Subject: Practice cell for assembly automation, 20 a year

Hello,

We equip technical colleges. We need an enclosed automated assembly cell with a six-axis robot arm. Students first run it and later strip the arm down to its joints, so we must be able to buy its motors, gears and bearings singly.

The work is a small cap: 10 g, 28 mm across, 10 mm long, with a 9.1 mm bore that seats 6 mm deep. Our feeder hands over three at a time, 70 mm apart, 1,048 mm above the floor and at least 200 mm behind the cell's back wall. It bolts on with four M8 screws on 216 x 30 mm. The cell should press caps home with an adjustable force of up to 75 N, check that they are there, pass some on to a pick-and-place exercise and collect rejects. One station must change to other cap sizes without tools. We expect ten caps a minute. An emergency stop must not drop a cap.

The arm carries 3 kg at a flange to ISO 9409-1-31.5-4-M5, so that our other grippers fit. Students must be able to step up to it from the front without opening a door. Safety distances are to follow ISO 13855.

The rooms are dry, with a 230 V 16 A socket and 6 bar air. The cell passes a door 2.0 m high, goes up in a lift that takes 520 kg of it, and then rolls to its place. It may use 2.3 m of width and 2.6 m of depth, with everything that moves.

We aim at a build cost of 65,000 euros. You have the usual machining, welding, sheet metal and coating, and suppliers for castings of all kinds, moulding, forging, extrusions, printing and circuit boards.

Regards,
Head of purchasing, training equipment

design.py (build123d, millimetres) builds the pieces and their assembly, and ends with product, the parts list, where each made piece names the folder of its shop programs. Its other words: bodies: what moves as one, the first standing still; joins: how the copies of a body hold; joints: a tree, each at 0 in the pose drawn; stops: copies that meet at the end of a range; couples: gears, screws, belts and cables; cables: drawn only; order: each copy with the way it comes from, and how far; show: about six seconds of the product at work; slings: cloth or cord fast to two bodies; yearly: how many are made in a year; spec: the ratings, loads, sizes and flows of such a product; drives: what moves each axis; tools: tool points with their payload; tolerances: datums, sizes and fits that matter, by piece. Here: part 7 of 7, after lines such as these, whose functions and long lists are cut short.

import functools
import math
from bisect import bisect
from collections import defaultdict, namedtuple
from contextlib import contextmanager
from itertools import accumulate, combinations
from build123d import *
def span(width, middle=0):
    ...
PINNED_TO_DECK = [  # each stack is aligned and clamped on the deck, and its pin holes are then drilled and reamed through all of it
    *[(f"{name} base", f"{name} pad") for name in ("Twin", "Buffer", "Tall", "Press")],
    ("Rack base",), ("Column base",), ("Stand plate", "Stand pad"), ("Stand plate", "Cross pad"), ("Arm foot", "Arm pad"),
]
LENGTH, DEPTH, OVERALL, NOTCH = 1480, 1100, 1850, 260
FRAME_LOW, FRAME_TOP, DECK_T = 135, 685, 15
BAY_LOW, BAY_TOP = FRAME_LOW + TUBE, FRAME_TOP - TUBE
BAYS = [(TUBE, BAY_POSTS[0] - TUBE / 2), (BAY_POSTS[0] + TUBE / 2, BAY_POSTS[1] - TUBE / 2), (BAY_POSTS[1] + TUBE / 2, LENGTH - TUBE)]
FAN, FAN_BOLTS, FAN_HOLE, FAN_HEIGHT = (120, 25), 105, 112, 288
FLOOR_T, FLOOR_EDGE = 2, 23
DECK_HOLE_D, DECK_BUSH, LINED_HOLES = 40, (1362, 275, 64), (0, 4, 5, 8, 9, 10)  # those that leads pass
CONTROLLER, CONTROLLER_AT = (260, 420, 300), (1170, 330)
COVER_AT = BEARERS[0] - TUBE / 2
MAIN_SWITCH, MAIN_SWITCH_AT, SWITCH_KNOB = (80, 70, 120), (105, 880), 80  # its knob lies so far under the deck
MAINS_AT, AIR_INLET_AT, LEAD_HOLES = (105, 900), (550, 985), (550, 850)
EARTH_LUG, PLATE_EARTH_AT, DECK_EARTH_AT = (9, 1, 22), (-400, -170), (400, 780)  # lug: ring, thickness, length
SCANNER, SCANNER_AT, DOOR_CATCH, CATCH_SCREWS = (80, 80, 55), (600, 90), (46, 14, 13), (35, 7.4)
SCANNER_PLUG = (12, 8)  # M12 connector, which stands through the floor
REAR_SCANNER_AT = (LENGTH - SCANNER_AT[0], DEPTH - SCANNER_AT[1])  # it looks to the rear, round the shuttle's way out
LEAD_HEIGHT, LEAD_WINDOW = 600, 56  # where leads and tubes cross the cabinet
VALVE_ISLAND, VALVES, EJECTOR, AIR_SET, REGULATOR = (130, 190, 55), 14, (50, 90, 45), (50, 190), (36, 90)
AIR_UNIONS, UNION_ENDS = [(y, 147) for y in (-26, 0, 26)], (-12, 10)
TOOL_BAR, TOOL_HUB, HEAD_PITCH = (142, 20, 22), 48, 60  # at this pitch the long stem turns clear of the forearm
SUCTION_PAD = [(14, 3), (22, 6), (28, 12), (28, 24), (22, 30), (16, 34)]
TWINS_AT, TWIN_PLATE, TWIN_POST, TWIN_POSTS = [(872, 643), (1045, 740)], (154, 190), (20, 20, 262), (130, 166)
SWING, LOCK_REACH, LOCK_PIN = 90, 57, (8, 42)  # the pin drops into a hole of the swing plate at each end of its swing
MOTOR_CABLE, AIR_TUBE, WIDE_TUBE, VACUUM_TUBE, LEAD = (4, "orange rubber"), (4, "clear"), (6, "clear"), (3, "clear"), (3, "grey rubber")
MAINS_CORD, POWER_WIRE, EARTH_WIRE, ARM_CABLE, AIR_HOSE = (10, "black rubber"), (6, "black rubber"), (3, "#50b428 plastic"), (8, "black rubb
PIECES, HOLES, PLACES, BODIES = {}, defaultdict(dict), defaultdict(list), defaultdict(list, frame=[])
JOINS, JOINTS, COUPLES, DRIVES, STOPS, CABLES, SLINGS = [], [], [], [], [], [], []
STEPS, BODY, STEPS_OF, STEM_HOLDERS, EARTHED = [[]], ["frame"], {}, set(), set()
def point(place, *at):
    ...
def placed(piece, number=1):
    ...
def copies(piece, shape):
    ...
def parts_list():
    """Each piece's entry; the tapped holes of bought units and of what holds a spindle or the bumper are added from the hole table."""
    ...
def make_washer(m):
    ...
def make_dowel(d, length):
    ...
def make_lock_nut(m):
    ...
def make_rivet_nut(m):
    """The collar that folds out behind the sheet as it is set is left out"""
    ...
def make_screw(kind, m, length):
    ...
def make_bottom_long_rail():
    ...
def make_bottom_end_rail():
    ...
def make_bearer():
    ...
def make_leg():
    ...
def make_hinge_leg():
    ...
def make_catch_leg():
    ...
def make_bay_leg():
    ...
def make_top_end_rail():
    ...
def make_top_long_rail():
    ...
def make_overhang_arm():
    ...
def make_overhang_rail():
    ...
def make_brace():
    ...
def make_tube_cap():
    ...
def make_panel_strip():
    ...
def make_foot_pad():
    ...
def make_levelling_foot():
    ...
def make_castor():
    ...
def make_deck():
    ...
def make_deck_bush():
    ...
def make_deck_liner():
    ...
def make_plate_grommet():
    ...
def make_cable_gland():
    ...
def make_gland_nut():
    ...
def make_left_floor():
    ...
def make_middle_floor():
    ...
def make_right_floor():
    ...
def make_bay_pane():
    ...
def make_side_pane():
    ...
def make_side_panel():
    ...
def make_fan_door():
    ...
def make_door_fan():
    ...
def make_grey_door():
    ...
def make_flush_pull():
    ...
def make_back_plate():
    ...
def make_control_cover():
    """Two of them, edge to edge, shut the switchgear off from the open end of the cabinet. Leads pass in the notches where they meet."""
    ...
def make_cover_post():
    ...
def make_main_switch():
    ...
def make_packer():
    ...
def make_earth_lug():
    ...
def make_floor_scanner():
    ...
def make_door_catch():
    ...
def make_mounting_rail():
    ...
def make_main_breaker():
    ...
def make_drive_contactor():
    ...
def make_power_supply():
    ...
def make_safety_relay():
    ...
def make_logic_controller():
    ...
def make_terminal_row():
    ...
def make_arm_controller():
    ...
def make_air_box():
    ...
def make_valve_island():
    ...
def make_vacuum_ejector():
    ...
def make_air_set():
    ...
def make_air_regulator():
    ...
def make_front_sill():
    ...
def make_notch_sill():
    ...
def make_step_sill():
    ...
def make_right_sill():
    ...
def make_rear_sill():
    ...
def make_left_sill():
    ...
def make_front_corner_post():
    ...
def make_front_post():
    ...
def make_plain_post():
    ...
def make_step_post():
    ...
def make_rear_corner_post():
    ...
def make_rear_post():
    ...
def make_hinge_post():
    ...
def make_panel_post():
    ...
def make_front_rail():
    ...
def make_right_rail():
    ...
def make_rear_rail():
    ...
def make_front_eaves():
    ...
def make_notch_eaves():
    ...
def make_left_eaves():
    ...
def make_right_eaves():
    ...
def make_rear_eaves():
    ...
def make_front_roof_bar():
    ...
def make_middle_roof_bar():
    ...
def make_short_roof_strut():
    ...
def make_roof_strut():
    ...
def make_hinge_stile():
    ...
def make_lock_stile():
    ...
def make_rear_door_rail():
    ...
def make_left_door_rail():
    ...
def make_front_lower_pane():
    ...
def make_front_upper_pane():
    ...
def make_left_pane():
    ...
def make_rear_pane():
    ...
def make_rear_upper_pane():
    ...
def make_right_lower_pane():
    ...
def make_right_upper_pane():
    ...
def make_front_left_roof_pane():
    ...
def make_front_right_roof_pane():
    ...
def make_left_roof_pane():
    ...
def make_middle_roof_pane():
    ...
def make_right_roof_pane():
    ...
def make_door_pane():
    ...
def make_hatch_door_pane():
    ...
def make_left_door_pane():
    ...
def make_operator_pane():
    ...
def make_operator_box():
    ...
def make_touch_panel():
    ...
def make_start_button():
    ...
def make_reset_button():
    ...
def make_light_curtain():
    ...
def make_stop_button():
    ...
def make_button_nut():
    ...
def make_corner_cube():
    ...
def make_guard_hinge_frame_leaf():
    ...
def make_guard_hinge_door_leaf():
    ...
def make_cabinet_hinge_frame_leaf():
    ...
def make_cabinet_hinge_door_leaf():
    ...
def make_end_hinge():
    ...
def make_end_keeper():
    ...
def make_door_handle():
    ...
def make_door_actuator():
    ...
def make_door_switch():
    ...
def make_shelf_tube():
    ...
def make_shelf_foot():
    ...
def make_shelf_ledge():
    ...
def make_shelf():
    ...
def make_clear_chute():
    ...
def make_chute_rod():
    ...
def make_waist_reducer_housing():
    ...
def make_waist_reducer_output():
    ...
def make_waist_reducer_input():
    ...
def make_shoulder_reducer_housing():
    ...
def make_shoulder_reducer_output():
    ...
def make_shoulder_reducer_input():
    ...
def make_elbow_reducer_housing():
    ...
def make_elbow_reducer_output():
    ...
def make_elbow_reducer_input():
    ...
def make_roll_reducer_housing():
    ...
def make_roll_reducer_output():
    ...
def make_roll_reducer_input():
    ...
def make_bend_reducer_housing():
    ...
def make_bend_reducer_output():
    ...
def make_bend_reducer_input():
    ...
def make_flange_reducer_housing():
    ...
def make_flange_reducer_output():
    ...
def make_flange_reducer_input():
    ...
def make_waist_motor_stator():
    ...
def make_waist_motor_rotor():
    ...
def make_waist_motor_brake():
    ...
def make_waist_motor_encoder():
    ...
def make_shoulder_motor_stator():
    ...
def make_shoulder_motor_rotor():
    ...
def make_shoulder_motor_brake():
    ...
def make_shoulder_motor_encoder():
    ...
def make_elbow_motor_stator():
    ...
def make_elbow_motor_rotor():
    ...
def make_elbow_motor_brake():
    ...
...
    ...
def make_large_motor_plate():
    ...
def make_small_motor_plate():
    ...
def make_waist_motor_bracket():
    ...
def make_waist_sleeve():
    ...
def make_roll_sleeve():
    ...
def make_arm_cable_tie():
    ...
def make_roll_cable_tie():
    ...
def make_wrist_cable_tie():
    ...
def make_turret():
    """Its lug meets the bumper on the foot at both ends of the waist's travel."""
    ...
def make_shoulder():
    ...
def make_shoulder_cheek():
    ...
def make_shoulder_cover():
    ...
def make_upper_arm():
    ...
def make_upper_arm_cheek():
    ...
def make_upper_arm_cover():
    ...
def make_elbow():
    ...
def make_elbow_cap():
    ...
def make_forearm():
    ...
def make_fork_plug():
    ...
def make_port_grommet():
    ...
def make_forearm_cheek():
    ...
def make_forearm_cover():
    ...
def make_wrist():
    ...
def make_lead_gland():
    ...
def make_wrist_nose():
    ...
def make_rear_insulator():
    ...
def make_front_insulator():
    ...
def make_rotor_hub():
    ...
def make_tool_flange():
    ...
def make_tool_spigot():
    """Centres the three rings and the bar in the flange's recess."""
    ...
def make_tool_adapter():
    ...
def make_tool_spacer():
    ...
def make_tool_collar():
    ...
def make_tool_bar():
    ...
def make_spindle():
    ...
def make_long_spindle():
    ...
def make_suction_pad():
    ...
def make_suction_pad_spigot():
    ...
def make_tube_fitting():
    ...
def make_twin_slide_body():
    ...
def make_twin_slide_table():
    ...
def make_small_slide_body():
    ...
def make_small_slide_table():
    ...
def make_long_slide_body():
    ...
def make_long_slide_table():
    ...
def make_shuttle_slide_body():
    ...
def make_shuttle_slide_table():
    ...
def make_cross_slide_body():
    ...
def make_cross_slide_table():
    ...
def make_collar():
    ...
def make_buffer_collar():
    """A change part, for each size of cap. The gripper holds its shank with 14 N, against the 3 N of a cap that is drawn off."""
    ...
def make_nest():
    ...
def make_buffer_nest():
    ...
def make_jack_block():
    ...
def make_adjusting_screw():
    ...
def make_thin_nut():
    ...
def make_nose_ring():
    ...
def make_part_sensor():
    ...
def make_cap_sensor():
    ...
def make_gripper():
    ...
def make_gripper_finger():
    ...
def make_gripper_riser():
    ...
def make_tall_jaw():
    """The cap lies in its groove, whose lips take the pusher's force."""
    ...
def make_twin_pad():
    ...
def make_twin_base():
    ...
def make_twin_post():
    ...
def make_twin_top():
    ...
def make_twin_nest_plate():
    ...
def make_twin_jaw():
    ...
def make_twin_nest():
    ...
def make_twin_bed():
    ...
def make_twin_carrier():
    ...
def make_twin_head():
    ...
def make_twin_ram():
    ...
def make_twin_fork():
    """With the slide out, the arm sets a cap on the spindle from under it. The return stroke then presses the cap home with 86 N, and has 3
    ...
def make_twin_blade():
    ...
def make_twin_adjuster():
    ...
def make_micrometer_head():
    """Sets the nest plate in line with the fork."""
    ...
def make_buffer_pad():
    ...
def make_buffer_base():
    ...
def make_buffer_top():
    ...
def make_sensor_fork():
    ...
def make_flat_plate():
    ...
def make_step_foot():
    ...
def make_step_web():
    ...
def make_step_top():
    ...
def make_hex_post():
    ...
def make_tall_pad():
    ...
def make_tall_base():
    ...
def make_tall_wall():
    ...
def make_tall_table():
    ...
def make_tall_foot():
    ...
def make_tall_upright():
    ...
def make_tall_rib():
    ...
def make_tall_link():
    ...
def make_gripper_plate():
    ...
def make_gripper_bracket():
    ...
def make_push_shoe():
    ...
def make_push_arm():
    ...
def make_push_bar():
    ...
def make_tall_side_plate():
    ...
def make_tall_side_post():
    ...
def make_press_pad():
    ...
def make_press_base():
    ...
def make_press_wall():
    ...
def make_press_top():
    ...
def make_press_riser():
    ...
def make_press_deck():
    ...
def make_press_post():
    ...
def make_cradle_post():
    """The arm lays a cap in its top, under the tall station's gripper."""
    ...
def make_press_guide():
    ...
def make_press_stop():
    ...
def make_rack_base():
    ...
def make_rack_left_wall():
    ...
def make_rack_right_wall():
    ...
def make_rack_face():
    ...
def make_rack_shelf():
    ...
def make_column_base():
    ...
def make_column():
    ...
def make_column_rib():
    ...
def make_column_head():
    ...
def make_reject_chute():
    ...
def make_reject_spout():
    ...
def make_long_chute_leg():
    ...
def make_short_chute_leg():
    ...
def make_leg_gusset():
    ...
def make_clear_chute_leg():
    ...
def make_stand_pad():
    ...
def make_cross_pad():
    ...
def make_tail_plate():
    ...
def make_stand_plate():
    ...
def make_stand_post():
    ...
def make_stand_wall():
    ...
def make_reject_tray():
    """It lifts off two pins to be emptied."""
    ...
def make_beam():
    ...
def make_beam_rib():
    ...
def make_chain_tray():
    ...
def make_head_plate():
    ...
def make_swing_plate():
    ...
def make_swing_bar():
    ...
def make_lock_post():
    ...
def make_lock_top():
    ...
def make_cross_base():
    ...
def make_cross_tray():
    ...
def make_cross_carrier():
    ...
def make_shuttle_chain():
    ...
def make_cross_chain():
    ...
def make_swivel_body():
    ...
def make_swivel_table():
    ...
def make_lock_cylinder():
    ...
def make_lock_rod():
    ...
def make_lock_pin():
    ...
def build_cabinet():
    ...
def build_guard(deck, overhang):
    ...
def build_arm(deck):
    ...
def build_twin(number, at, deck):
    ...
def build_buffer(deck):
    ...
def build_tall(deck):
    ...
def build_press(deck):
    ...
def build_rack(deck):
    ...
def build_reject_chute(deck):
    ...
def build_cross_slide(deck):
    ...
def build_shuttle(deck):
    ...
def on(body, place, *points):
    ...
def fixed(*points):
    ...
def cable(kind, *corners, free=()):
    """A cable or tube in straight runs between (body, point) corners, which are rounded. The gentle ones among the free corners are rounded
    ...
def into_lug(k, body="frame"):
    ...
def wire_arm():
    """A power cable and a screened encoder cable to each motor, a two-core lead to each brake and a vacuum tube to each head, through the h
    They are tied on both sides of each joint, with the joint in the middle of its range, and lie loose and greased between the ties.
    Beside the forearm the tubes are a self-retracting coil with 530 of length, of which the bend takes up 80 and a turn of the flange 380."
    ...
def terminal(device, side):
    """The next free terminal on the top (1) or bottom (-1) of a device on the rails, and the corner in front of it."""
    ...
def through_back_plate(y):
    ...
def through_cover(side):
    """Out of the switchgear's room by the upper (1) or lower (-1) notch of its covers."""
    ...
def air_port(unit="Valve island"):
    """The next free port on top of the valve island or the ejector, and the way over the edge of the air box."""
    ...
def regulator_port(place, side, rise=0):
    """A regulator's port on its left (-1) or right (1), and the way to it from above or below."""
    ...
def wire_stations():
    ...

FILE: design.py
def wire_cabinet():
    mains = terminal("Main breaker", -1)[::-1]
    switch, foot = PLACES["Main switch"][0], MAIN_SWITCH[2]
    cable(MAINS_CORD, *fixed((*MAINS_AT, 60), (*MAINS_AT, FRAME_TOP - foot)))
    cable(MAINS_CORD, *on("frame", switch, (20, 0, foot), (20, 0, foot + 300)), *through_cover(-1)[::-1], *fixed((COVER_AT + 45, 700, 260)), *mains)
    for kind, source, load in ((POWER_WIRE, ("Main breaker", 1), ("Drive contactor", 1)), (POWER_WIRE, ("Main breaker", 1), ("Power supply", 1)),
                               (POWER_WIRE, ("Power supply", -1), ("Terminal row", 1)),
                               (LEAD, ("Terminal row", 1), ("Safety relay", -1)), (LEAD, ("Terminal row", 1), ("Logic controller", -1)),
                               (EARTH_WIRE, ("Terminal row", 1), ("Power supply", -1)), (LEAD, ("Safety relay", -1), ("Logic controller", -1)),
                               (LEAD, ("Safety relay", -1), ("Drive contactor", -1)), (LEAD, ("Drive contactor", -1), ("Safety relay", -1))):  # its coil, and its mirror contact
        cable(kind, *terminal(*source), *terminal(*load)[::-1])
    cable(EARTH_WIRE, *mains[-1:], *mains[-2:-1], *terminal("Terminal row", 1)[::-1])
    cable(EARTH_WIRE, *terminal("Terminal row", -1), *into_lug(0))
    frame_lug = into_lug(1)
    cable(EARTH_WIRE, *terminal("Terminal row", 1), *fixed((COVER_AT + 12, 580, 420), (COVER_AT + 12, 580, LEAD_HEIGHT)), *through_back_plate(LEAD_HOLES[0]), *fixed((LENGTH - 60, 100, LEAD_HEIGHT)), *frame_lug)
    cable(EARTH_WIRE, *frame_lug[::-1], *fixed((LENGTH - 70, 75, BAY_LOW + 100), (LENGTH - 50, 55, BAY_LOW + 30)), *into_lug(2, "grey door"))
    cable(EARTH_WIRE, *terminal("Terminal row", 1), *fixed((COVER_AT + 12, 586, 420), (COVER_AT + 12, 586, LEAD_HEIGHT)), *through_back_plate(LEAD_HOLES[0]), *into_lug(3))
    cable(EARTH_WIRE, *terminal("Terminal row", 1), *fixed((COVER_AT + 12, DECK_EARTH_AT[1] - 80, 420), (COVER_AT + 12, DECK_EARTH_AT[1] - 80, LEAD_HEIGHT), (DECK_EARTH_AT[0], DECK_EARTH_AT[1] - 80, BAY_TOP)), *into_lug(4))
    for x in span(4, SCANNER_AT[0]):  # two channels
        cable(LEAD, *terminal("Safety relay", 1), *through_back_plate(LEAD_HOLES[0]), *fixed((x, SCANNER_AT[1], BAY_LOW + 80), (x, SCANNER_AT[1], BAY_LOW + SCANNER_PLUG[1])))
    box, (length, _, height) = PLACES["Arm controller"][0], CONTROLLER
    for k, (kind, device) in enumerate(((POWER_WIRE, "Drive contactor"), (POWER_WIRE, "Main breaker"), (LEAD, "Safety relay"), (LEAD, "Logic controller"))):
        cable(kind, *terminal(device, 1), *through_back_plate(LEAD_HOLES[0]), *on("frame", box, (-80, 150 - 30 * k, height + 100), (-80, 150 - 30 * k, height)))
    x, y, _ = DECK_BUSH
    for side, place, corners in zip((1, -1), PLACES["Arm connector"], ([(120, 75, 15), (0, 75, 15), (0, 17, 15)], [(55, 0, 15), (17, 0, 15)])):
        plug = on("frame", place, *corners)
        cable(ARM_CABLE, *on("frame", box, (length / 2, 10 * side - 55, 220)), *fixed((x, y + 10 * side, BAY_LOW + 222), (x, y + 10 * side, plug[0][1].Z - 8)), *plug)
    for k in range(3):  # one to each head of the tool
        cable(VACUUM_TUBE, *air_port("Vacuum ejector"), *fixed((x - 18 + 4 * k, y, LEAD_HEIGHT), (x - 18 + 4 * k, y, 735)), *on("frame", PLACES["Air union"][k], (90 - AIR_UNIONS[k][0], -30, 34 - 4 * k), (0, 0, 34 - 4 * k), (0, 0, UNION_ENDS[1])))
    for place in PLACES["Door fan"]:
        far = point(place, 0, 0, 0)[0] > BAYS[0][1]
        for pole in span(4):
            across = [*fixed((COVER_AT + 20, 900 + pole, 420), (COVER_AT + 20, 900 + pole, LEAD_HEIGHT)), *through_back_plate(LEAD_HOLES[1]), *fixed((BAYS[2][0] + 60, 900 + pole, LEAD_HEIGHT))] if far else through_cover(-1)
            cable(LEAD, *terminal("Terminal row", 1 if far else -1), *across, *on("frame", place, (-44, 48 + pole, 90), (-44, 48 + pole, FAN[1])))
    air, island = PLACES["Air set"][0], PLACES["Valve island"][0]
    cable(AIR_HOSE, *fixed((*AIR_INLET_AT, 60), (*AIR_INLET_AT, 500)), *on("frame", air, (AIR_SET[0] / 2, 0, 30)))
    cable(AIR_HOSE, *on("frame", air, (-AIR_SET[0] / 2, 0, 30), (-60, 0, 30)), *on("frame", island, (VALVE_ISLAND[0] / 2, 0, 14)))
    for_vacuum, for_grippers = PLACES["Air regulator"][:2]
    for x, place, side, rise in ((35, for_grippers, -1, 50), (50, for_grippers, 1, 70)):  # the last one comes back to the grippers' zone
        cable(WIDE_TUBE, *on("frame", island, (x, -VALVE_ISLAND[1] / 2, 14), (x, -VALVE_ISLAND[1] / 2 - 35, 14)), *regulator_port(place, side, rise))
    cable(WIDE_TUBE, *on("frame", air, (-AIR_SET[0] / 2, -14, 44), (-55, -14, 44), (-55, -120, 44)), *regulator_port(for_vacuum, 1, 40))  # from ahead of the dump valve
    cable(WIDE_TUBE, regulator_port(for_vacuum, -1)[-1], *on("frame", PLACES["Vacuum ejector"][0], (EJECTOR[0] / 2, 0, REGULATOR[0] / 2)))
    for unit in ("Valve island", "Vacuum ejector"):
        cable(POWER_WIRE, *terminal("Logic controller", 1), *through_back_plate(LEAD_HOLES[1]), *air_port(unit)[::-1])
    cable(LEAD, *terminal("Safety relay", 1), *through_back_plate(LEAD_HOLES[1]), *on("frame", air, (20, 152, -40), (20, 152, 44), (20, AIR_SET[0] / 2, 44)))


def wire_rear_scanner():
    """Its two channels pass under the air box."""
    (middle, y), z = REAR_SCANNER_AT, BAY_LOW + FLOOR_T + 4
    for x in span(4, middle):
        way_in = fixed((x, LEAD_HOLES[1], z), (x, y - 40, z), (x, y - 22, z + 24), (x, y, z + 24), (x, y, BAY_LOW + SCANNER_PLUG[1]))
        cable(LEAD, *terminal("Safety relay", 1), *through_back_plate(LEAD_HOLES[1]), *way_in)


# ---- The work cycle
ARM_AXES = ("waist", "shoulder", "elbow", "roll", "bend", "flange")

TAUGHT = {  # the arm's angles along the way in to each place
    "home": [(0, 0, 0, 0, 0, 0)],
    "over the shuttle": [(-168.6, 10.6, -36.2, 6.7, 105.8, 56.3)],
    "first cap": [(-179.3, -5, -48.5, 3.8, 94.8, 83.6), (-181, -4.9, -48.7, 2.4, 93.8, 83.6)],
    "second cap": [(-179.6, -16.8, -45.5, 3.9, 94, 92.4), (-181.2, -16.7, -45.7, 2.5, 93.3, 92.4)],
    "clear of the long spindle": [(-172.6, -17.5, -44.3, 10.1, 97.4, 92.3)],
    "third cap": [(-173.3, -28.3, -40, 10, 96, 98.6), (-174.7, -28.1, -40.3, 8.7, 95.4, 98.7)],
    "twin 2": [(-134.8, -10.3, -41.3, -34.1, 68.1, 89.1), (-140.7, -26.1, -42.3, -44.7, 76.5, 104.8), (-150.4, -28.1, -37.9, -53.9, 72.2, 106.2),
               (-150.4, -21, -37.7, -52.1, 66.3, 101.3), (-151.3, -22.2, -35.5, -52.8, 65.3, 101.2)],
    "between the twins": [(-115.1, -1.6, -44.4, -15.5, 77.5, 43)],
    "twin 1": [(-116.1, -17.5, -42.5, -19.4, 81.1, 31.8), (-123.6, -24, -31.7, -25.1, 75.8, 29.3), (-123.6, -18.1, -30.6, -23.1, 73, 22.6), (-125, -18.9, -29.3, -24.1, 71.9, 22.6)],
    "cradle": [(-129.7, -4.1, -24.5, -146.3, 46.6, 76.9), (-121.8, -45.8, -9.2, -122.7, 61.5, 48.1), (-121.8, -51.7, -7.9, -121.4, 65.4, 45.3)],
}


def move(seconds, joints):
    return {"move": joints, "seconds": seconds}


def visit(place, seconds, meanwhile=()):
    """The arm goes to a place in so many seconds, and then in and out again along its taught way."""
    first, *rest = [dict(zip(ARM_AXES, angles)) for angles in TAUGHT[place] + TAUGHT[place][-2::-1]]
    return [move(seconds, first | dict(meanwhile)), *(move(0.08, angles) for angles in rest)]


def grip(stroke, *numbers):
    return {f"gripper {number} {side}": stroke for number in numbers for side in ("left", "right")}


DECK, OVERHANG = build_cabinet()
TOOL = build_arm(DECK)
for number, at in enumerate(TWINS_AT, 1):
    build_twin(number, at, DECK)
for build in (build_buffer, build_press, build_tall, build_rack, build_cross_slide, build_shuttle, build_reject_chute):
    build(DECK)
build_guard(DECK, OVERHANG)
wire_arm()
wire_cabinet()
wire_stations()
wire_rear_scanner()

if __name__ == "__main__":
    assembly = Compound(children=[
        *copies("Bottom long rail", make_bottom_long_rail()),  # Bottom long rail
        *copies("Bottom end rail", make_bottom_end_rail()),  # Bottom end rail
        *copies("Bearer", make_bearer()),  # Bearer
        *copies("Foot pad", make_foot_pad()),  # Foot pad
        *copies("Leg", make_leg()),  # Leg
        *copies("Hinge leg", make_hinge_leg()),  # Hinge leg
        *copies("Bay leg", make_bay_leg()),  # Bay leg
        *copies("Catch leg", make_catch_leg()),  # Catch leg
        *copies("Top end rail", make_top_end_rail()),  # Top end rail
        *copies("Top long rail", make_top_long_rail()),  # Top long rail
        *copies("Overhang arm", make_overhang_arm()),  # Overhang arm
        *copies("Overhang rail", make_overhang_rail()),  # Overhang rail
        *copies("Brace", make_brace()),  # Brace
        *copies("Tube cap", make_tube_cap()),  # Tube cap
        *copies("End hinge", make_end_hinge()),  # End hinge
        *copies("End keeper", make_end_keeper()),  # End keeper
        *copies("Panel strip", make_panel_strip()),  # Panel strip
        *copies("Levelling foot", make_levelling_foot()),  # Levelling foot
        *copies("Castor", make_castor()),  # Castor
        *copies("Left floor", make_left_floor()),  # Left floor
        *copies("Middle floor", make_middle_floor()),  # Middle floor
        *copies("Right floor", make_right_floor()),  # Right floor
        *copies("Back plate", make_back_plate()),  # Back plate
        *copies("Earth lug", make_earth_lug()),  # Earth lug
        *copies("Plate grommet", make_plate_grommet()),  # Plate grommet
        *copies("Cover post", make_cover_post()),  # Cover post
        *copies("Mounting rail", make_mounting_rail()),  # Mounting rail
        *copies("Main breaker", make_main_breaker()),  # Main breaker
        *copies("Drive contactor", make_drive_contactor()),  # Drive contactor
        *copies("Power supply", make_power_supply()),  # Power supply
        *copies("Safety relay", make_safety_relay()),  # Safety relay
        *copies("Logic controller", make_logic_controller()),  # Logic controller
        *copies("Terminal row", make_terminal_row()),  # Terminal row
        *copies("Cable gland", make_cable_gland()),  # Cable gland
        *copies("Gland nut", make_gland_nut()),  # Gland nut
        *copies("Floor scanner", make_floor_scanner()),  # Floor scanner
        *copies("Air box", make_air_box()),  # Air box
        *copies("Valve island", make_valve_island()),  # Valve island
        *copies("Air set", make_air_set()),  # Air set
        *copies("Vacuum ejector", make_vacuum_ejector()),  # Vacuum ejector
        *copies("Air regulator", make_air_regulator()),  # Air regulator
        *copies("Packer", make_packer()),  # Packer
        *copies("Control cover", make_control_cover()),  # Control cover
        *copies("Fan door", make_fan_door()),  # Fan door
        *copies("Door fan", make_door_fan()),  # Door fan
        *copies("Bay pane", make_bay_pane()),  # Bay pane
        *copies("Side panel", make_side_panel()),  # Side panel
        *copies("Side pane", make_side_pane()),  # Side pane
        *copies("Arm controller", make_arm_controller()),  # Arm controller
        *copies("Door catch", make_door_catch()),  # Door catch
        *copies("Grey door", make_grey_door()),  # Grey door
        *copies("Flush pull", make_flush_pull()),  # Flush pull
        *copies("Cabinet hinge frame leaf", make_cabinet_hinge_frame_leaf()),  # Cabinet hinge frame leaf
        *copies("Cabinet hinge door leaf", make_cabinet_hinge_door_leaf()),  # Cabinet hinge door leaf
        *copies("Deck", make_deck()),  # Deck
        *copies("Main switch", make_main_switch()),  # Main switch
        *copies("Deck liner", make_deck_liner()),  # Deck liner
        *copies("Deck bush", make_deck_bush()),  # Deck bush
        *copies("Arm pad", make_arm_pad()),  # Arm pad
        *copies("Arm foot", make_arm_foot()),  # Arm foot
        *copies("Waist reducer housing", make_waist_reducer_housing()),  # Waist reducer housing
        *copies("Waist reducer output", make_waist_reducer_output()),  # Waist reducer output
        *copies("Waist reducer input", make_waist_reducer_input()),  # Waist reducer input
        *copies("Large input pulley", make_large_input_pulley()),  # Large input pulley
        *copies("Waist motor stator", make_waist_motor_stator()),  # Waist motor stator
        *copies("Waist motor rotor", make_waist_motor_rotor()),  # Waist motor rotor
        *copies("Waist motor encoder", make_waist_motor_encoder()),  # Waist motor encoder
        *copies("Waist motor brake", make_waist_motor_brake()),  # Waist motor brake
        *copies("Waist motor bracket", make_waist_motor_bracket()),  # Waist motor bracket
        *copies("Large motor pulley", make_large_motor_pulley()),  # Large motor pulley
        *copies("Foot end plate", make_foot_end_plate()),  # Foot end plate
        *copies("Board spacer", make_board_spacer()),  # Board spacer
        *copies("Brake board", make_brake_board()),  # Brake board
        *copies("Connector plate", make_connector_plate()),  # Connector plate
        *copies("Arm connector", make_arm_connector()),  # Arm connector
        *copies("Air union", make_air_union()),  # Air union
        *copies("Waist belt", make_waist_belt()),  # Waist belt
        *copies("Waist bumper", make_waist_bumper()),  # Waist bumper
        *copies("Bumper sleeve", make_bumper_sleeve()),  # Bumper sleeve
        *copies("Arm cable tie", make_arm_cable_tie()),  # Arm cable tie
        *copies("Roll cable tie", make_roll_cable_tie()),  # Roll cable tie
        *copies("Wrist cable tie", make_wrist_cable_tie()),  # Wrist cable tie
        *copies("Lead gland", make_lead_gland()),  # Lead gland
        *copies("Turret", make_turret()),  # Turret
        *copies("Waist sleeve", make_waist_sleeve()),  # Waist sleeve
        *copies("Shoulder", make_shoulder()),  # Shoulder
        *copies("Shoulder reducer housing", make_shoulder_reducer_housing()),  # Shoulder reducer housing
        *copies("Shoulder reducer output", make_shoulder_reducer_output()),  # Shoulder reducer output
        *copies("Shoulder reducer input", make_shoulder_reducer_input()),  # Shoulder reducer input
        *copies("Shoulder motor stator", make_shoulder_motor_stator()),  # Shoulder motor stator
        *copies("Shoulder motor rotor", make_shoulder_motor_rotor()),  # Shoulder motor rotor
        *copies("Shoulder motor encoder", make_shoulder_motor_encoder()),  # Shoulder motor encoder
        *copies("Shoulder motor brake", make_shoulder_motor_brake()),  # Shoulder motor brake
        *copies("Large motor plate", make_large_motor_plate()),  # Large motor plate
        *copies("Shoulder belt", make_shoulder_belt()),  # Shoulder belt
        *copies("Upper arm", make_upper_arm()),  # Upper arm
        *copies("Shoulder bearing outer ring", make_shoulder_bearing_outer_ring()),  # Shoulder bearing outer ring
        *copies("Shoulder bearing inner ring", make_shoulder_bearing_inner_ring()),  # Shoulder bearing inner ring
        *copies("Shoulder cheek", make_shoulder_cheek()),  # Shoulder cheek
        *copies("Elbow reducer housing", make_elbow_reducer_housing()),  # Elbow reducer housing
        *copies("Elbow reducer output", make_elbow_reducer_output()),  # Elbow reducer output
        *copies("Elbow reducer input", make_elbow_reducer_input()),  # Elbow reducer input
        *copies("Elbow input pulley", make_elbow_input_pulley()),  # Elbow input pulley
        *copies("Elbow motor stator", make_elbow_motor_stator()),  # Elbow motor stator
        *copies("Elbow motor rotor", make_elbow_motor_rotor()),  # Elbow motor rotor
        *copies("Elbow motor encoder", make_elbow_motor_encoder()),  # Elbow motor encoder
        *copies("Elbow motor brake", make_elbow_motor_brake()),  # Elbow motor brake
        *copies("Small motor plate", make_small_motor_plate()),  # Small motor plate
        *copies("Elbow motor pulley", make_elbow_motor_pulley()),  # Elbow motor pulley
        *copies("Elbow belt", make_elbow_belt()),  # Elbow belt
        *copies("Elbow", make_elbow()),  # Elbow
        *copies("Elbow bearing outer ring", make_elbow_bearing_outer_ring()),  # Elbow bearing outer ring
        *copies("Elbow bearing inner ring", make_elbow_bearing_inner_ring()),  # Elbow bearing inner ring
        *copies("Upper arm cheek", make_upper_arm_cheek()),  # Upper arm cheek
        *copies("Roll reducer housing", make_roll_reducer_housing()),  # Roll reducer housing
        *copies("Roll reducer output", make_roll_reducer_output()),  # Roll reducer output
        *copies("Roll reducer input", make_roll_reducer_input()),  # Roll reducer input
        *copies("Roll input pulley", make_roll_input_pulley()),  # Roll input pulley
        *copies("Wrist motor stator", make_wrist_motor_stator()),  # Wrist motor stator
        *copies("Wrist motor rotor", make_wrist_motor_rotor()),  # Wrist motor rotor
        *copies("Wrist motor encoder", make_wrist_motor_encoder()),  # Wrist motor encoder
        *copies("Wrist motor brake", make_wrist_motor_brake()),  # Wrist motor brake
        *copies("Roll motor pulley", make_roll_motor_pulley()),  # Roll motor pulley
        *copies("Roll belt", make_roll_belt()),  # Roll belt
        *copies("Elbow cap", make_elbow_cap()),  # Elbow cap
        *copies("Forearm", make_forearm()),  # Forearm
        *copies("Roll sleeve", make_roll_sleeve()),  # Roll sleeve
        *copies("Fork plug", make_fork_plug()),  # Fork plug
        *copies("Port grommet", make_port_grommet()),  # Port grommet
        *copies("Bend reducer housing", make_bend_reducer_housing()),  # Bend reducer housing
        *copies("Bend reducer output", make_bend_reducer_output()),  # Bend reducer output
        *copies("Bend reducer input", make_bend_reducer_input()),  # Bend reducer input
        *copies("Bend pulley", make_bend_pulley()),  # Bend pulley
        *copies("Bend belt", make_bend_belt()),  # Bend belt
        *copies("Wrist", make_wrist()),  # Wrist
        *copies("Wrist bearing outer ring", make_wrist_bearing_outer_ring()),  # Wrist bearing outer ring
        *copies("Wrist bearing inner ring", make_wrist_bearing_inner_ring()),  # Wrist bearing inner ring
        *copies("Forearm cheek", make_forearm_cheek()),  # Forearm cheek
        *copies("Flange encoder reader", make_flange_encoder_reader()),  # Flange encoder reader
        *copies("Wrist nose", make_wrist_nose()),  # Wrist nose
        *copies("Flange motor stator", make_flange_motor_stator()),  # Flange motor stator
        *copies("Rear insulator", make_rear_insulator()),  # Rear insulator
        *copies("Front insulator", make_front_insulator()),  # Front insulator
        *copies("Flange reducer housing", make_flange_reducer_housing()),  # Flange reducer housing
        *copies("Flange reducer output", make_flange_reducer_output()),  # Flange reducer output
        *copies("Flange reducer input", make_flange_reducer_input()),  # Flange reducer input
        *copies("Rotor hub", make_rotor_hub()),  # Rotor hub
        *copies("Flange motor rotor", make_flange_motor_rotor()),  # Flange motor rotor
        *copies("Flange encoder ring", make_flange_encoder_ring()),  # Flange encoder ring
        *copies("Tool flange", make_tool_flange()),  # Tool flange
        *copies("Tool spigot", make_tool_spigot()),  # Tool spigot
        *copies("Tool adapter", make_tool_adapter()),  # Tool adapter
        *copies("Tool spacer", make_tool_spacer()),  # Tool spacer
        *copies("Tool collar", make_tool_collar()),  # Tool collar
        *copies("Tool bar", make_tool_bar()),  # Tool bar
        *copies("Spindle", make_spindle()),  # Spindle
        *copies("Suction pad", make_suction_pad()),  # Suction pad
        *copies("Suction pad spigot", make_suction_pad_spigot()),  # Suction pad spigot
        *copies("Long spindle", make_long_spindle()),  # Long spindle
        *copies("Tube fitting", make_tube_fitting()),  # Tube fitting
        *copies("Shoulder cover", make_shoulder_cover()),  # Shoulder cover
        *copies("Upper arm cover", make_upper_arm_cover()),  # Upper arm cover
        *copies("Forearm cover", make_forearm_cover()),  # Forearm cover
        *copies("Twin pad", make_twin_pad()),  # Twin pad
        *copies("Twin base", make_twin_base()),  # Twin base
        *copies("Twin post", make_twin_post()),  # Twin post
        *copies("Twin top", make_twin_top()),  # Twin top
        *copies("Twin blade", make_twin_blade()),  # Twin blade
        *copies("Cap sensor", make_cap_sensor()),  # Cap sensor
        *copies("Twin nest plate", make_twin_nest_plate()),  # Twin nest plate
        *copies("Twin nest", make_twin_nest()),  # Twin nest
        *copies("Collar", make_collar()),  # Collar
        *copies("Nose ring", make_nose_ring()),  # Nose ring
        *copies("Twin jaw", make_twin_jaw()),  # Twin jaw
        *copies("Twin bed", make_twin_bed()),  # Twin bed
        *copies("Twin slide body", make_twin_slide_body()),  # Twin slide body
        *copies("Twin slide table", make_twin_slide_table()),  # Twin slide table
        *copies("Twin carrier", make_twin_carrier()),  # Twin carrier
        *copies("Twin head", make_twin_head()),  # Twin head
        *copies("Twin ram", make_twin_ram()),  # Twin ram
        *copies("Twin fork", make_twin_fork()),  # Twin fork
        *copies("Twin adjuster", make_twin_adjuster()),  # Twin adjuster
        *copies("Micrometer head", make_micrometer_head()),  # Micrometer head
        *copies("Buffer pad", make_buffer_pad()),  # Buffer pad
        *copies("Buffer base", make_buffer_base()),  # Buffer base
        *copies("Buffer top", make_buffer_top()),  # Buffer top
        *copies("Hex post", make_hex_post()),  # Hex post
        *copies("Gripper riser", make_gripper_riser()),  # Gripper riser
        *copies("Gripper", make_gripper()),  # Gripper
        *copies("Gripper finger", make_gripper_finger()),  # Gripper finger
        *copies("Buffer nest", make_buffer_nest()),  # Buffer nest
        *copies("Buffer collar", make_buffer_collar()),  # Buffer collar
        *copies("Sensor fork", make_sensor_fork()),  # Sensor fork
        *copies("Part sensor", make_part_sensor()),  # Part sensor
        *copies("Flat plate", make_flat_plate()),  # Flat plate
        *copies("Step foot", make_step_foot()),  # Step foot
        *copies("Step web", make_step_web()),  # Step web
        *copies("Step top", make_step_top()),  # Step top
        *copies("Press pad", make_press_pad()),  # Press pad
        *copies("Press base", make_press_base()),  # Press base
        *copies("Press guide", make_press_guide()),  # Press guide
        *copies("Jack block", make_jack_block()),  # Jack block
        *copies("Thin nut", make_thin_nut()),  # Thin nut
        *copies("Adjusting screw", make_adjusting_screw()),  # Adjusting screw
        *copies("Press wall", make_press_wall()),  # Press wall
        *copies("Press top", make_press_top()),  # Press top
        *copies("Press stop", make_press_stop()),  # Press stop
        *copies("Press riser", make_press_riser()),  # Press riser
        *copies("Cradle post", make_cradle_post()),  # Cradle post
        *copies("Press deck", make_press_deck()),  # Press deck
        *copies("Press post", make_press_post()),  # Press post
        *copies("Tall pad", make_tall_pad()),  # Tall pad
        *copies("Tall base", make_tall_base()),  # Tall base
        *copies("Tall wall", make_tall_wall()),  # Tall wall
        *copies("Tall table", make_tall_table()),  # Tall table
        *copies("Tall side plate", make_tall_side_plate()),  # Tall side plate
        *copies("Tall side post", make_tall_side_post()),  # Tall side post
        *copies("Tall foot", make_tall_foot()),  # Tall foot
        *copies("Tall upright", make_tall_upright()),  # Tall upright
        *copies("Long slide body", make_long_slide_body()),  # Long slide body
        *copies("Long slide table", make_long_slide_table()),  # Long slide table
        *copies("Tall link", make_tall_link()),  # Tall link
        *copies("Small slide body", make_small_slide_body()),  # Small slide body
        *copies("Small slide table", make_small_slide_table()),  # Small slide table
        *copies("Gripper plate", make_gripper_plate()),  # Gripper plate
        *copies("Gripper bracket", make_gripper_bracket()),  # Gripper bracket
        *copies("Tall jaw", make_tall_jaw()),  # Tall jaw
        *copies("Push shoe", make_push_shoe()),  # Push shoe
        *copies("Push arm", make_push_arm()),  # Push arm
        *copies("Push bar", make_push_bar()),  # Push bar
        *copies("Tall rib", make_tall_rib()),  # Tall rib
        *copies("Rack base", make_rack_base()),  # Rack base
        *copies("Rack left wall", make_rack_left_wall()),  # Rack left wall
        *copies("Rack right wall", make_rack_right_wall()),  # Rack right wall
        *copies("Rack shelf", make_rack_shelf()),  # Rack shelf
        *copies("Rack face", make_rack_face()),  # Rack face
        *copies("Column base", make_column_base()),  # Column base
        *copies("Column", make_column()),  # Column
        *copies("Column head", make_column_head()),  # Column head
        *copies("Column rib", make_column_rib()),  # Column rib
        *copies("Cross tray", make_cross_tray()),  # Cross tray
        *copies("Cross base", make_cross_base()),  # Cross base
        *copies("Cross slide body", make_cross_slide_body()),  # Cross slide body
        *copies("Cross slide table", make_cross_slide_table()),  # Cross slide table
        *copies("Cross carrier", make_cross_carrier()),  # Cross carrier
        *copies("Nest", make_nest()),  # Nest
        *copies("Cross chain", make_cross_chain()),  # Cross chain
        *copies("Tail plate", make_tail_plate()),  # Tail plate
        *copies("Stand pad", make_stand_pad()),  # Stand pad
        *copies("Cross pad", make_cross_pad()),  # Cross pad
        *copies("Stand plate", make_stand_plate()),  # Stand plate
        *copies("Reject tray", make_reject_tray()),  # Reject tray
        *copies("Stand wall", make_stand_wall()),  # Stand wall
        *copies("Stand post", make_stand_post()),  # Stand post
        *copies("Beam", make_beam()),  # Beam
        *copies("Shuttle slide body", make_shuttle_slide_body()),  # Shuttle slide body
        *copies("Shuttle slide table", make_shuttle_slide_table()),  # Shuttle slide table
        *copies("Beam rib", make_beam_rib()),  # Beam rib
        *copies("Chain tray", make_chain_tray()),  # Chain tray
        *copies("Head plate", make_head_plate()),  # Head plate
        *copies("Swivel body", make_swivel_body()),  # Swivel body
        *copies("Swivel table", make_swivel_table()),  # Swivel table
        *copies("Lock post", make_lock_post()),  # Lock post
        *copies("Shuttle chain", make_shuttle_chain()),  # Shuttle chain
        *copies("Swing bar", make_swing_bar()),  # Swing bar
        *copies("Swing plate", make_swing_plate()),  # Swing plate
        *copies("Lock top", make_lock_top()),  # Lock top
        *copies("Lock cylinder", make_lock_cylinder()),  # Lock cylinder
        *copies("Lock rod", make_lock_rod()),  # Lock rod
        *copies("Lock pin", make_lock_pin()),  # Lock pin
        *copies("Long chute leg", make_long_chute_leg()),  # Long chute leg
        *copies("Leg gusset", make_leg_gusset()),  # Leg gusset
        *copies("Short chute leg", make_short_chute_leg()),  # Short chute leg
        *copies("Reject chute", make_reject_chute()),  # Reject chute
        *copies("Reject spout", make_reject_spout()),  # Reject spout
        *copies("Front sill", make_front_sill()),  # Front sill
        *copies("Front corner post", make_front_corner_post()),  # Front corner post
        *copies("Front post", make_front_post()),  # Front post
        *copies("Notch sill", make_notch_sill()),  # Notch sill
        *copies("Plain post", make_plain_post()),  # Plain post
        *copies("Step sill", make_step_sill()),  # Step sill
        *copies("Step post", make_step_post()),  # Step post
        *copies("Right sill", make_right_sill()),  # Right sill
        *copies("Rear corner post", make_rear_corner_post()),  # Rear corner post
        *copies("Rear sill", make_rear_sill()),  # Rear sill
        *copies("Hinge post", make_hinge_post()),  # Hinge post
        *copies("Rear post", make_rear_post()),  # Rear post
        *copies("Left sill", make_left_sill()),  # Left sill
        *copies("Front lower pane", make_front_lower_pane()),  # Front lower pane
        *copies("Front rail", make_front_rail()),  # Front rail
        *copies("Front upper pane", make_front_upper_pane()),  # Front upper pane
        *copies("Rear rail", make_rear_rail()),  # Rear rail
        *copies("Left pane", make_left_pane()),  # Left pane
        *copies("Rear pane", make_rear_pane()),  # Rear pane
        *copies("Rear upper pane", make_rear_upper_pane()),  # Rear upper pane
        *copies("Right lower pane", make_right_lower_pane()),  # Right lower pane
        *copies("Right rail", make_right_rail()),  # Right rail
        *copies("Panel post", make_panel_post()),  # Panel post
        *copies("Right upper pane", make_right_upper_pane()),  # Right upper pane
        *copies("Operator pane", make_operator_pane()),  # Operator pane
        *copies("Touch panel", make_touch_panel()),  # Touch panel
        *copies("Start button", make_start_button()),  # Start button
        *copies("Button nut", make_button_nut()),  # Button nut
        *copies("Reset button", make_reset_button()),  # Reset button
        *copies("Stop button", make_stop_button()),  # Stop button
        *copies("Operator box", make_operator_box()),  # Operator box
        *copies("Clear chute leg", make_clear_chute_leg()),  # Clear chute leg
        *copies("Chute rod", make_chute_rod()),  # Chute rod
        *copies("Clear chute", make_clear_chute()),  # Clear chute
        *copies("Door switch", make_door_switch()),  # Door switch
        *copies("Light curtain", make_light_curtain()),  # Light curtain
        *copies("Front eaves", make_front_eaves()),  # Front eaves
        *copies("Corner cube", make_corner_cube()),  # Corner cube
        *copies("Left eaves", make_left_eaves()),  # Left eaves
        *copies("Notch eaves", make_notch_eaves()),  # Notch eaves
        *copies("Short roof strut", make_short_roof_strut()),  # Short roof strut
        *copies("Front left roof pane", make_front_left_roof_pane()),  # Front left roof pane
        *copies("Front right roof pane", make_front_right_roof_pane()),  # Front right roof pane
        *copies("Front roof bar", make_front_roof_bar()),  # Front roof bar
        *copies("Right eaves", make_right_eaves()),  # Right eaves
        *copies("Roof strut", make_roof_strut()),  # Roof strut
        *copies("Left roof pane", make_left_roof_pane()),  # Left roof pane
        *copies("Middle roof pane", make_middle_roof_pane()),  # Middle roof pane
        *copies("Right roof pane", make_right_roof_pane()),  # Right roof pane
        *copies("Middle roof bar", make_middle_roof_bar()),  # Middle roof bar
        *copies("Rear eaves", make_rear_eaves()),  # Rear eaves
        *copies("Hinge stile", make_hinge_stile()),  # Hinge stile
        *copies("Left door rail", make_left_door_rail()),  # Left door rail
        *copies("Left door pane", make_left_door_pane()),  # Left door pane
        *copies("Lock stile", make_lock_stile()),  # Lock stile
        *copies("Door actuator", make_door_actuator()),  # Door actuator
        *copies("Door handle", make_door_handle()),  # Door handle
        *copies("Guard hinge frame leaf", make_guard_hinge_frame_leaf()),  # Guard hinge frame leaf
        *copies("Guard hinge door leaf", make_guard_hinge_door_leaf()),  # Guard hinge door leaf
        *copies("Rear door rail", make_rear_door_rail()),  # Rear door rail
        *copies("Hatch door pane", make_hatch_door_pane()),  # Hatch door pane
        *copies("Door pane", make_door_pane()),  # Door pane
        *copies("Shelf", make_shelf()),  # Shelf
        *copies("Shelf tube", make_shelf_tube()),  # Shelf tube
        *copies("Shelf foot", make_shelf_foot()),  # Shelf foot
        *copies("Shelf ledge", make_shelf_ledge()),  # Shelf ledge
        *copies("Button screw M4x6", make_screw("button", 4, 6)),  # Button screw M4x6
        *copies("Button screw M4x8", make_screw("button", 4, 8)),  # Button screw M4x8
        *copies("Button screw M4x10", make_screw("button", 4, 10)),  # Button screw M4x10
        *copies("Button screw M4x12", make_screw("button", 4, 12)),  # Button screw M4x12
        *copies("Button screw M4x16", make_screw("button", 4, 16)),  # Button screw M4x16
        *copies("Button screw M4x35", make_screw("button", 4, 35)),  # Button screw M4x35
        *copies("Button screw M5x12", make_screw("button", 5, 12)),  # Button screw M5x12
        *copies("Button screw M5x16", make_screw("button", 5, 16)),  # Button screw M5x16
        *copies("Button screw M5x25", make_screw("button", 5, 25)),  # Button screw M5x25
        *copies("Button screw M6x16", make_screw("button", 6, 16)),  # Button screw M6x16

        *copies("Button screw M6x30", make_screw("button", 6, 30)),  # Button screw M6x30
        *copies("Cap screw M3x6", make_screw("cap", 3, 6)),  # Cap screw M3x6
        *copies("Cap screw M3x10", make_screw("cap", 3, 10)),  # Cap screw M3x10
        *copies("Cap screw M3x12", make_screw("cap", 3, 12)),  # Cap screw M3x12
        *copies("Cap screw M3x16", make_screw("cap", 3, 16)),  # Cap screw M3x16
        *copies("Cap screw M3x35", make_screw("cap", 3, 35)),  # Cap screw M3x35
        *copies("Cap screw M4x10", make_screw("cap", 4, 10)),  # Cap screw M4x10
        *copies("Cap screw M4x12", make_screw("cap", 4, 12)),  # Cap screw M4x12
        *copies("Cap screw M4x16", make_screw("cap", 4, 16)),  # Cap screw M4x16
        *copies("Cap screw M4x25", make_screw("cap", 4, 25)),  # Cap screw M4x25
        *copies("Cap screw M5x16", make_screw("cap", 5, 16)),  # Cap screw M5x16
        *copies("Cap screw M5x20", make_screw("cap", 5, 20)),  # Cap screw M5x20
        *copies("Cap screw M5x25", make_screw("cap", 5, 25)),  # Cap screw M5x25
        *copies("Cap screw M5x30", make_screw("cap", 5, 30)),  # Cap screw M5x30
        *copies("Cap screw M5x35", make_screw("cap", 5, 35)),  # Cap screw M5x35
        *copies("Cap screw M5x45", make_screw("cap", 5, 45)),  # Cap screw M5x45
        *copies("Cap screw M6x16", make_screw("cap", 6, 16)),  # Cap screw M6x16
        *copies("Cap screw M6x20", make_screw("cap", 6, 20)),  # Cap screw M6x20
        *copies("Cap screw M6x25", make_screw("cap", 6, 25)),  # Cap screw M6x25
        *copies("Cap screw M6x30", make_screw("cap", 6, 30)),  # Cap screw M6x30
        *copies("Cap screw M8x40", make_screw("cap", 8, 40)),  # Cap screw M8x40
        *copies("Countersunk screw M3x8", make_screw("sunk", 3, 8)),  # Countersunk screw M3x8
        *copies("Countersunk screw M3x10", make_screw("sunk", 3, 10)),  # Countersunk screw M3x10
        *copies("Countersunk screw M3x16", make_screw("sunk", 3, 16)),  # Countersunk screw M3x16
        *copies("Countersunk screw M3x20", make_screw("sunk", 3, 20)),  # Countersunk screw M3x20
        *copies("Countersunk screw M4x12", make_screw("sunk", 4, 12)),  # Countersunk screw M4x12
        *copies("Countersunk screw M4x16", make_screw("sunk", 4, 16)),  # Countersunk screw M4x16
        *copies("Countersunk screw M4x20", make_screw("sunk", 4, 20)),  # Countersunk screw M4x20
        *copies("Countersunk screw M5x16", make_screw("sunk", 5, 16)),  # Countersunk screw M5x16
        *copies("Countersunk screw M5x20", make_screw("sunk", 5, 20)),  # Countersunk screw M5x20
        *copies("Countersunk screw M5x25", make_screw("sunk", 5, 25)),  # Countersunk screw M5x25
        *copies("Countersunk screw M6x20", make_screw("sunk", 6, 20)),  # Countersunk screw M6x20
        *copies("Countersunk screw M6x25", make_screw("sunk", 6, 25)),  # Countersunk screw M6x25
        *copies("Countersunk screw M6x30", make_screw("sunk", 6, 30)),  # Countersunk screw M6x30
        *copies("Countersunk screw M8x30", make_screw("sunk", 8, 30)),  # Countersunk screw M8x30
        *copies("Dowel 3x10", make_dowel(3, 10)),  # Dowel 3x10
        *copies("Dowel 4x14", make_dowel(4, 14)),  # Dowel 4x14
        *copies("Dowel 5x24", make_dowel(5, 24)),  # Dowel 5x24
        *copies("Dowel 6x24", make_dowel(6, 24)),  # Dowel 6x24
        *copies("Dowel 6x35", make_dowel(6, 35)),  # Dowel 6x35
        *copies("Dowel 6x45", make_dowel(6, 45)),  # Dowel 6x45
        *copies("Dowel 8x32", make_dowel(8, 32)),  # Dowel 8x32
        *copies("Lock nut M4", make_lock_nut(4)),  # Lock nut M4
        *copies("Rivet nut M3", make_rivet_nut(3)),  # Rivet nut M3
        *copies("Rivet nut M4", make_rivet_nut(4)),  # Rivet nut M4
        *copies("Rivet nut M5", make_rivet_nut(5)),  # Rivet nut M5
        *copies("Rivet nut M6", make_rivet_nut(6)),  # Rivet nut M6
        *copies("Washer M4", make_washer(4)),  # Washer M4
        *copies("Washer M5", make_washer(5)),  # Washer M5
    ])

product = {
    "name": "Enclosed assembly cell with a six-axis arm",
    "yearly": 20,
    "pieces": dict(parts_list()),
    "bodies": BODIES,
    "joins": JOINS,  # screws that turn or shake, in the arm and on the slides, also take thread locker
    # The arm's ranges are those of the bare arm; the waist's ends on its bumper, 2 degrees past the controller's limit. In this cell the controller ends them
    # sooner: waist and shoulder would reach the guard and the cabinet, and a sharply bent wrist would bring the tool's fittings against the forearm.
    # With a corner of the forearm down, the elbow stops sooner too. The swivel ends on shock absorbers inside its unit
    "joints": JOINTS,
    "stops": STOPS,
    "couples": COUPLES,
    "slings": SLINGS,
    "drives": DRIVES,
    # The arm is rated 3 kg at its flange, with the load's centre 46 out. The cups are rated 50 g each: 1.6 N at the waist's full speed, against 4.5 N in shear.
    # The rows of spindles differ in pitch and length, so the heads take and set their caps in turn: with the bar tilted 30 degrees, the idle cups
    # pass 30 over and under the row
    "tools": [{"on": placed("Tool flange").name, "at": point(TOOL.place, 0, 0, TOOL_BAR[2]), "payload_kg": 3},
              {"on": placed("Suction pad", 2).name, "at": point(PLACES["Suction pad"][1], 0, 0, SUCTION_PAD[-1][1]), "payload_kg": 0.15}],
    # Rails: 230 V 16 A from the mains cord through its gland and the padlockable main switch to the main breaker, behind the control covers.
    #   230 V 11 A through the drive contactor to the arm controller's drives, and 1 A from the breaker to its control supply; 24 V 10 A from the power supply to the
    #   terminal row and its fuses. Earth wires run to back plate, frame, grey door, deck, power supply, arm controller and the arm's foot.
    # Air: 0.5 MPa from the hose through the air set, with its dump valve, to the valve island: a valve to each of ten cylinders and four grippers.
    #   One regulator gives the tall station's gripper and pusher 0.17 MPa, which suits the cap, and one on each twin fixture sets its pressing force.
    #   The ejector's regulator is fed ahead of the dump valve, so a stop drops no cap, and pilot checks hold both lifts up.
    #   The ejector has a station and a tube for each head of the tool, and for the spindle on the cross slide.
    # Arm: the controller's six drives feed waist and shoulder (200 V, 2.8 A, 8.4 A peak; 4 x 0.5 mm2), and elbow (0.9 A, 2.8 A peak), roll, bend and flange
    #   (0.6 A, 2.1 A peak; 4 x 0.2 mm2), with 600 V ETFE cores of 1.3 and 0.95, through the power connector (21 poles in use). Each 5 V encoder has a
    #   screened 4 x 0.08 mm2 cable of its own, through the signal connector (24 poles). The loom fills 39% of the waist's sleeve and 47% of the roll's.
    #   The controller's brake output (24 V 1.4 A) goes to the brake board in the foot, and from there one lead to each of five brakes.
    # Cell: the logic controller's inputs take a lead from each reed switch, each sensor, the start button and the safety relay; its
    #   outputs drive the valve island (24 V 0.6 A) and the ejector, and its Ethernet the touch panel and the arm controller. Three fans hang on the terminal row.
    # Stop: the stop button, three door switches, the light curtain under the operator's pane and two floor scanners, of which the front one watches the guard's open front and notch,
    #   open both channels of the safety relay. At once it dumps the air and has the controller brake the arm (waist: 3.4 kg m2 at 74 N m, 0.3 s). After 0.4 s it
    #   drops the drive contactor and safe torque off, and the brakes close by their springs. The reset button, in series with the contactor's mirror contact,
    #   lies in the scanners' fields: it opens a window of 10 s, in which the relay arms as soon as both fields are clear. The logic controller keeps a start for as long.
    #   The rear scanner guards the shuttle's way out and the beam behind it: its field lies 105 over the floor and reaches 1600 beyond the beam, behind the cell
    #   and to both sides. Pilot checks shut both of the shuttle's ports as the air is dumped, and stop it
    # Cables of several cores are drawn as one, and without the plugs on the motors' leads or the ties and clips outside the arm
    "cables": CABLES,
    "order": STEPS[0],
    "tolerances": {"together": [list(two) for stack in PINNED_TO_DECK for two in combinations((*stack, "Deck"), 2)]},
    "spec": {
        "grams": 460000, "volts": 230, "watts": 2800,
        "flows": [{"of": "air", "bar": 0.6, "in": point(cup, 0, 0, 10), "out": point(fitting, 0, 0, 1), "bore": 2}  # drawn in by the ejector
                  for cup, fitting in zip(PLACES["Suction pad"], PLACES["Tube fitting"][2::-1])],
    },
    "show": [  # the shuttle brings three caps; two are pressed in the twin fixtures, and the tall station takes the third to its pusher
        move(0.75, {"waist": -90, "swivel": SWING, "pusher": -50, "twin 1": 50, "twin 2": 50, **grip(2.5, 1, 2, 3)}),
        move(0.4, {"lock": 10, "shuttle": 200, "tall cross": -100, "cross slide": 120, "column lift": 50}),
        move(0.4, {"lock": 0, "shuttle": 0, "cross slide": 0, "column lift": 0}),
        *visit("over the shuttle", 0.75, {"swivel": 0}),
        *visit("first cap", 0.2),
        *visit("second cap", 0.15),
        *visit("clear of the long spindle", 0.1),
        *visit("third cap", 0.15),
        *visit("over the shuttle", 0.25),
        *visit("twin 2", 0.3),
        *visit("between the twins", 0.25, {"twin 2": 0}),
        *visit("twin 1", 0.15),
        *visit("cradle", 0.4, {"twin 1": 0}),
        *visit("home", 0.6),
        move(0.35, {"tall cross": 0}),
        move(0.25, {"tall lift": 50}),
        move(0.05, grip(1.5, 4)),
        move(0.25, {"tall lift": 0}),
        move(0.35, {"tall cross": -100}),
        move(0.1, {"pusher": -43}),
    ],
}
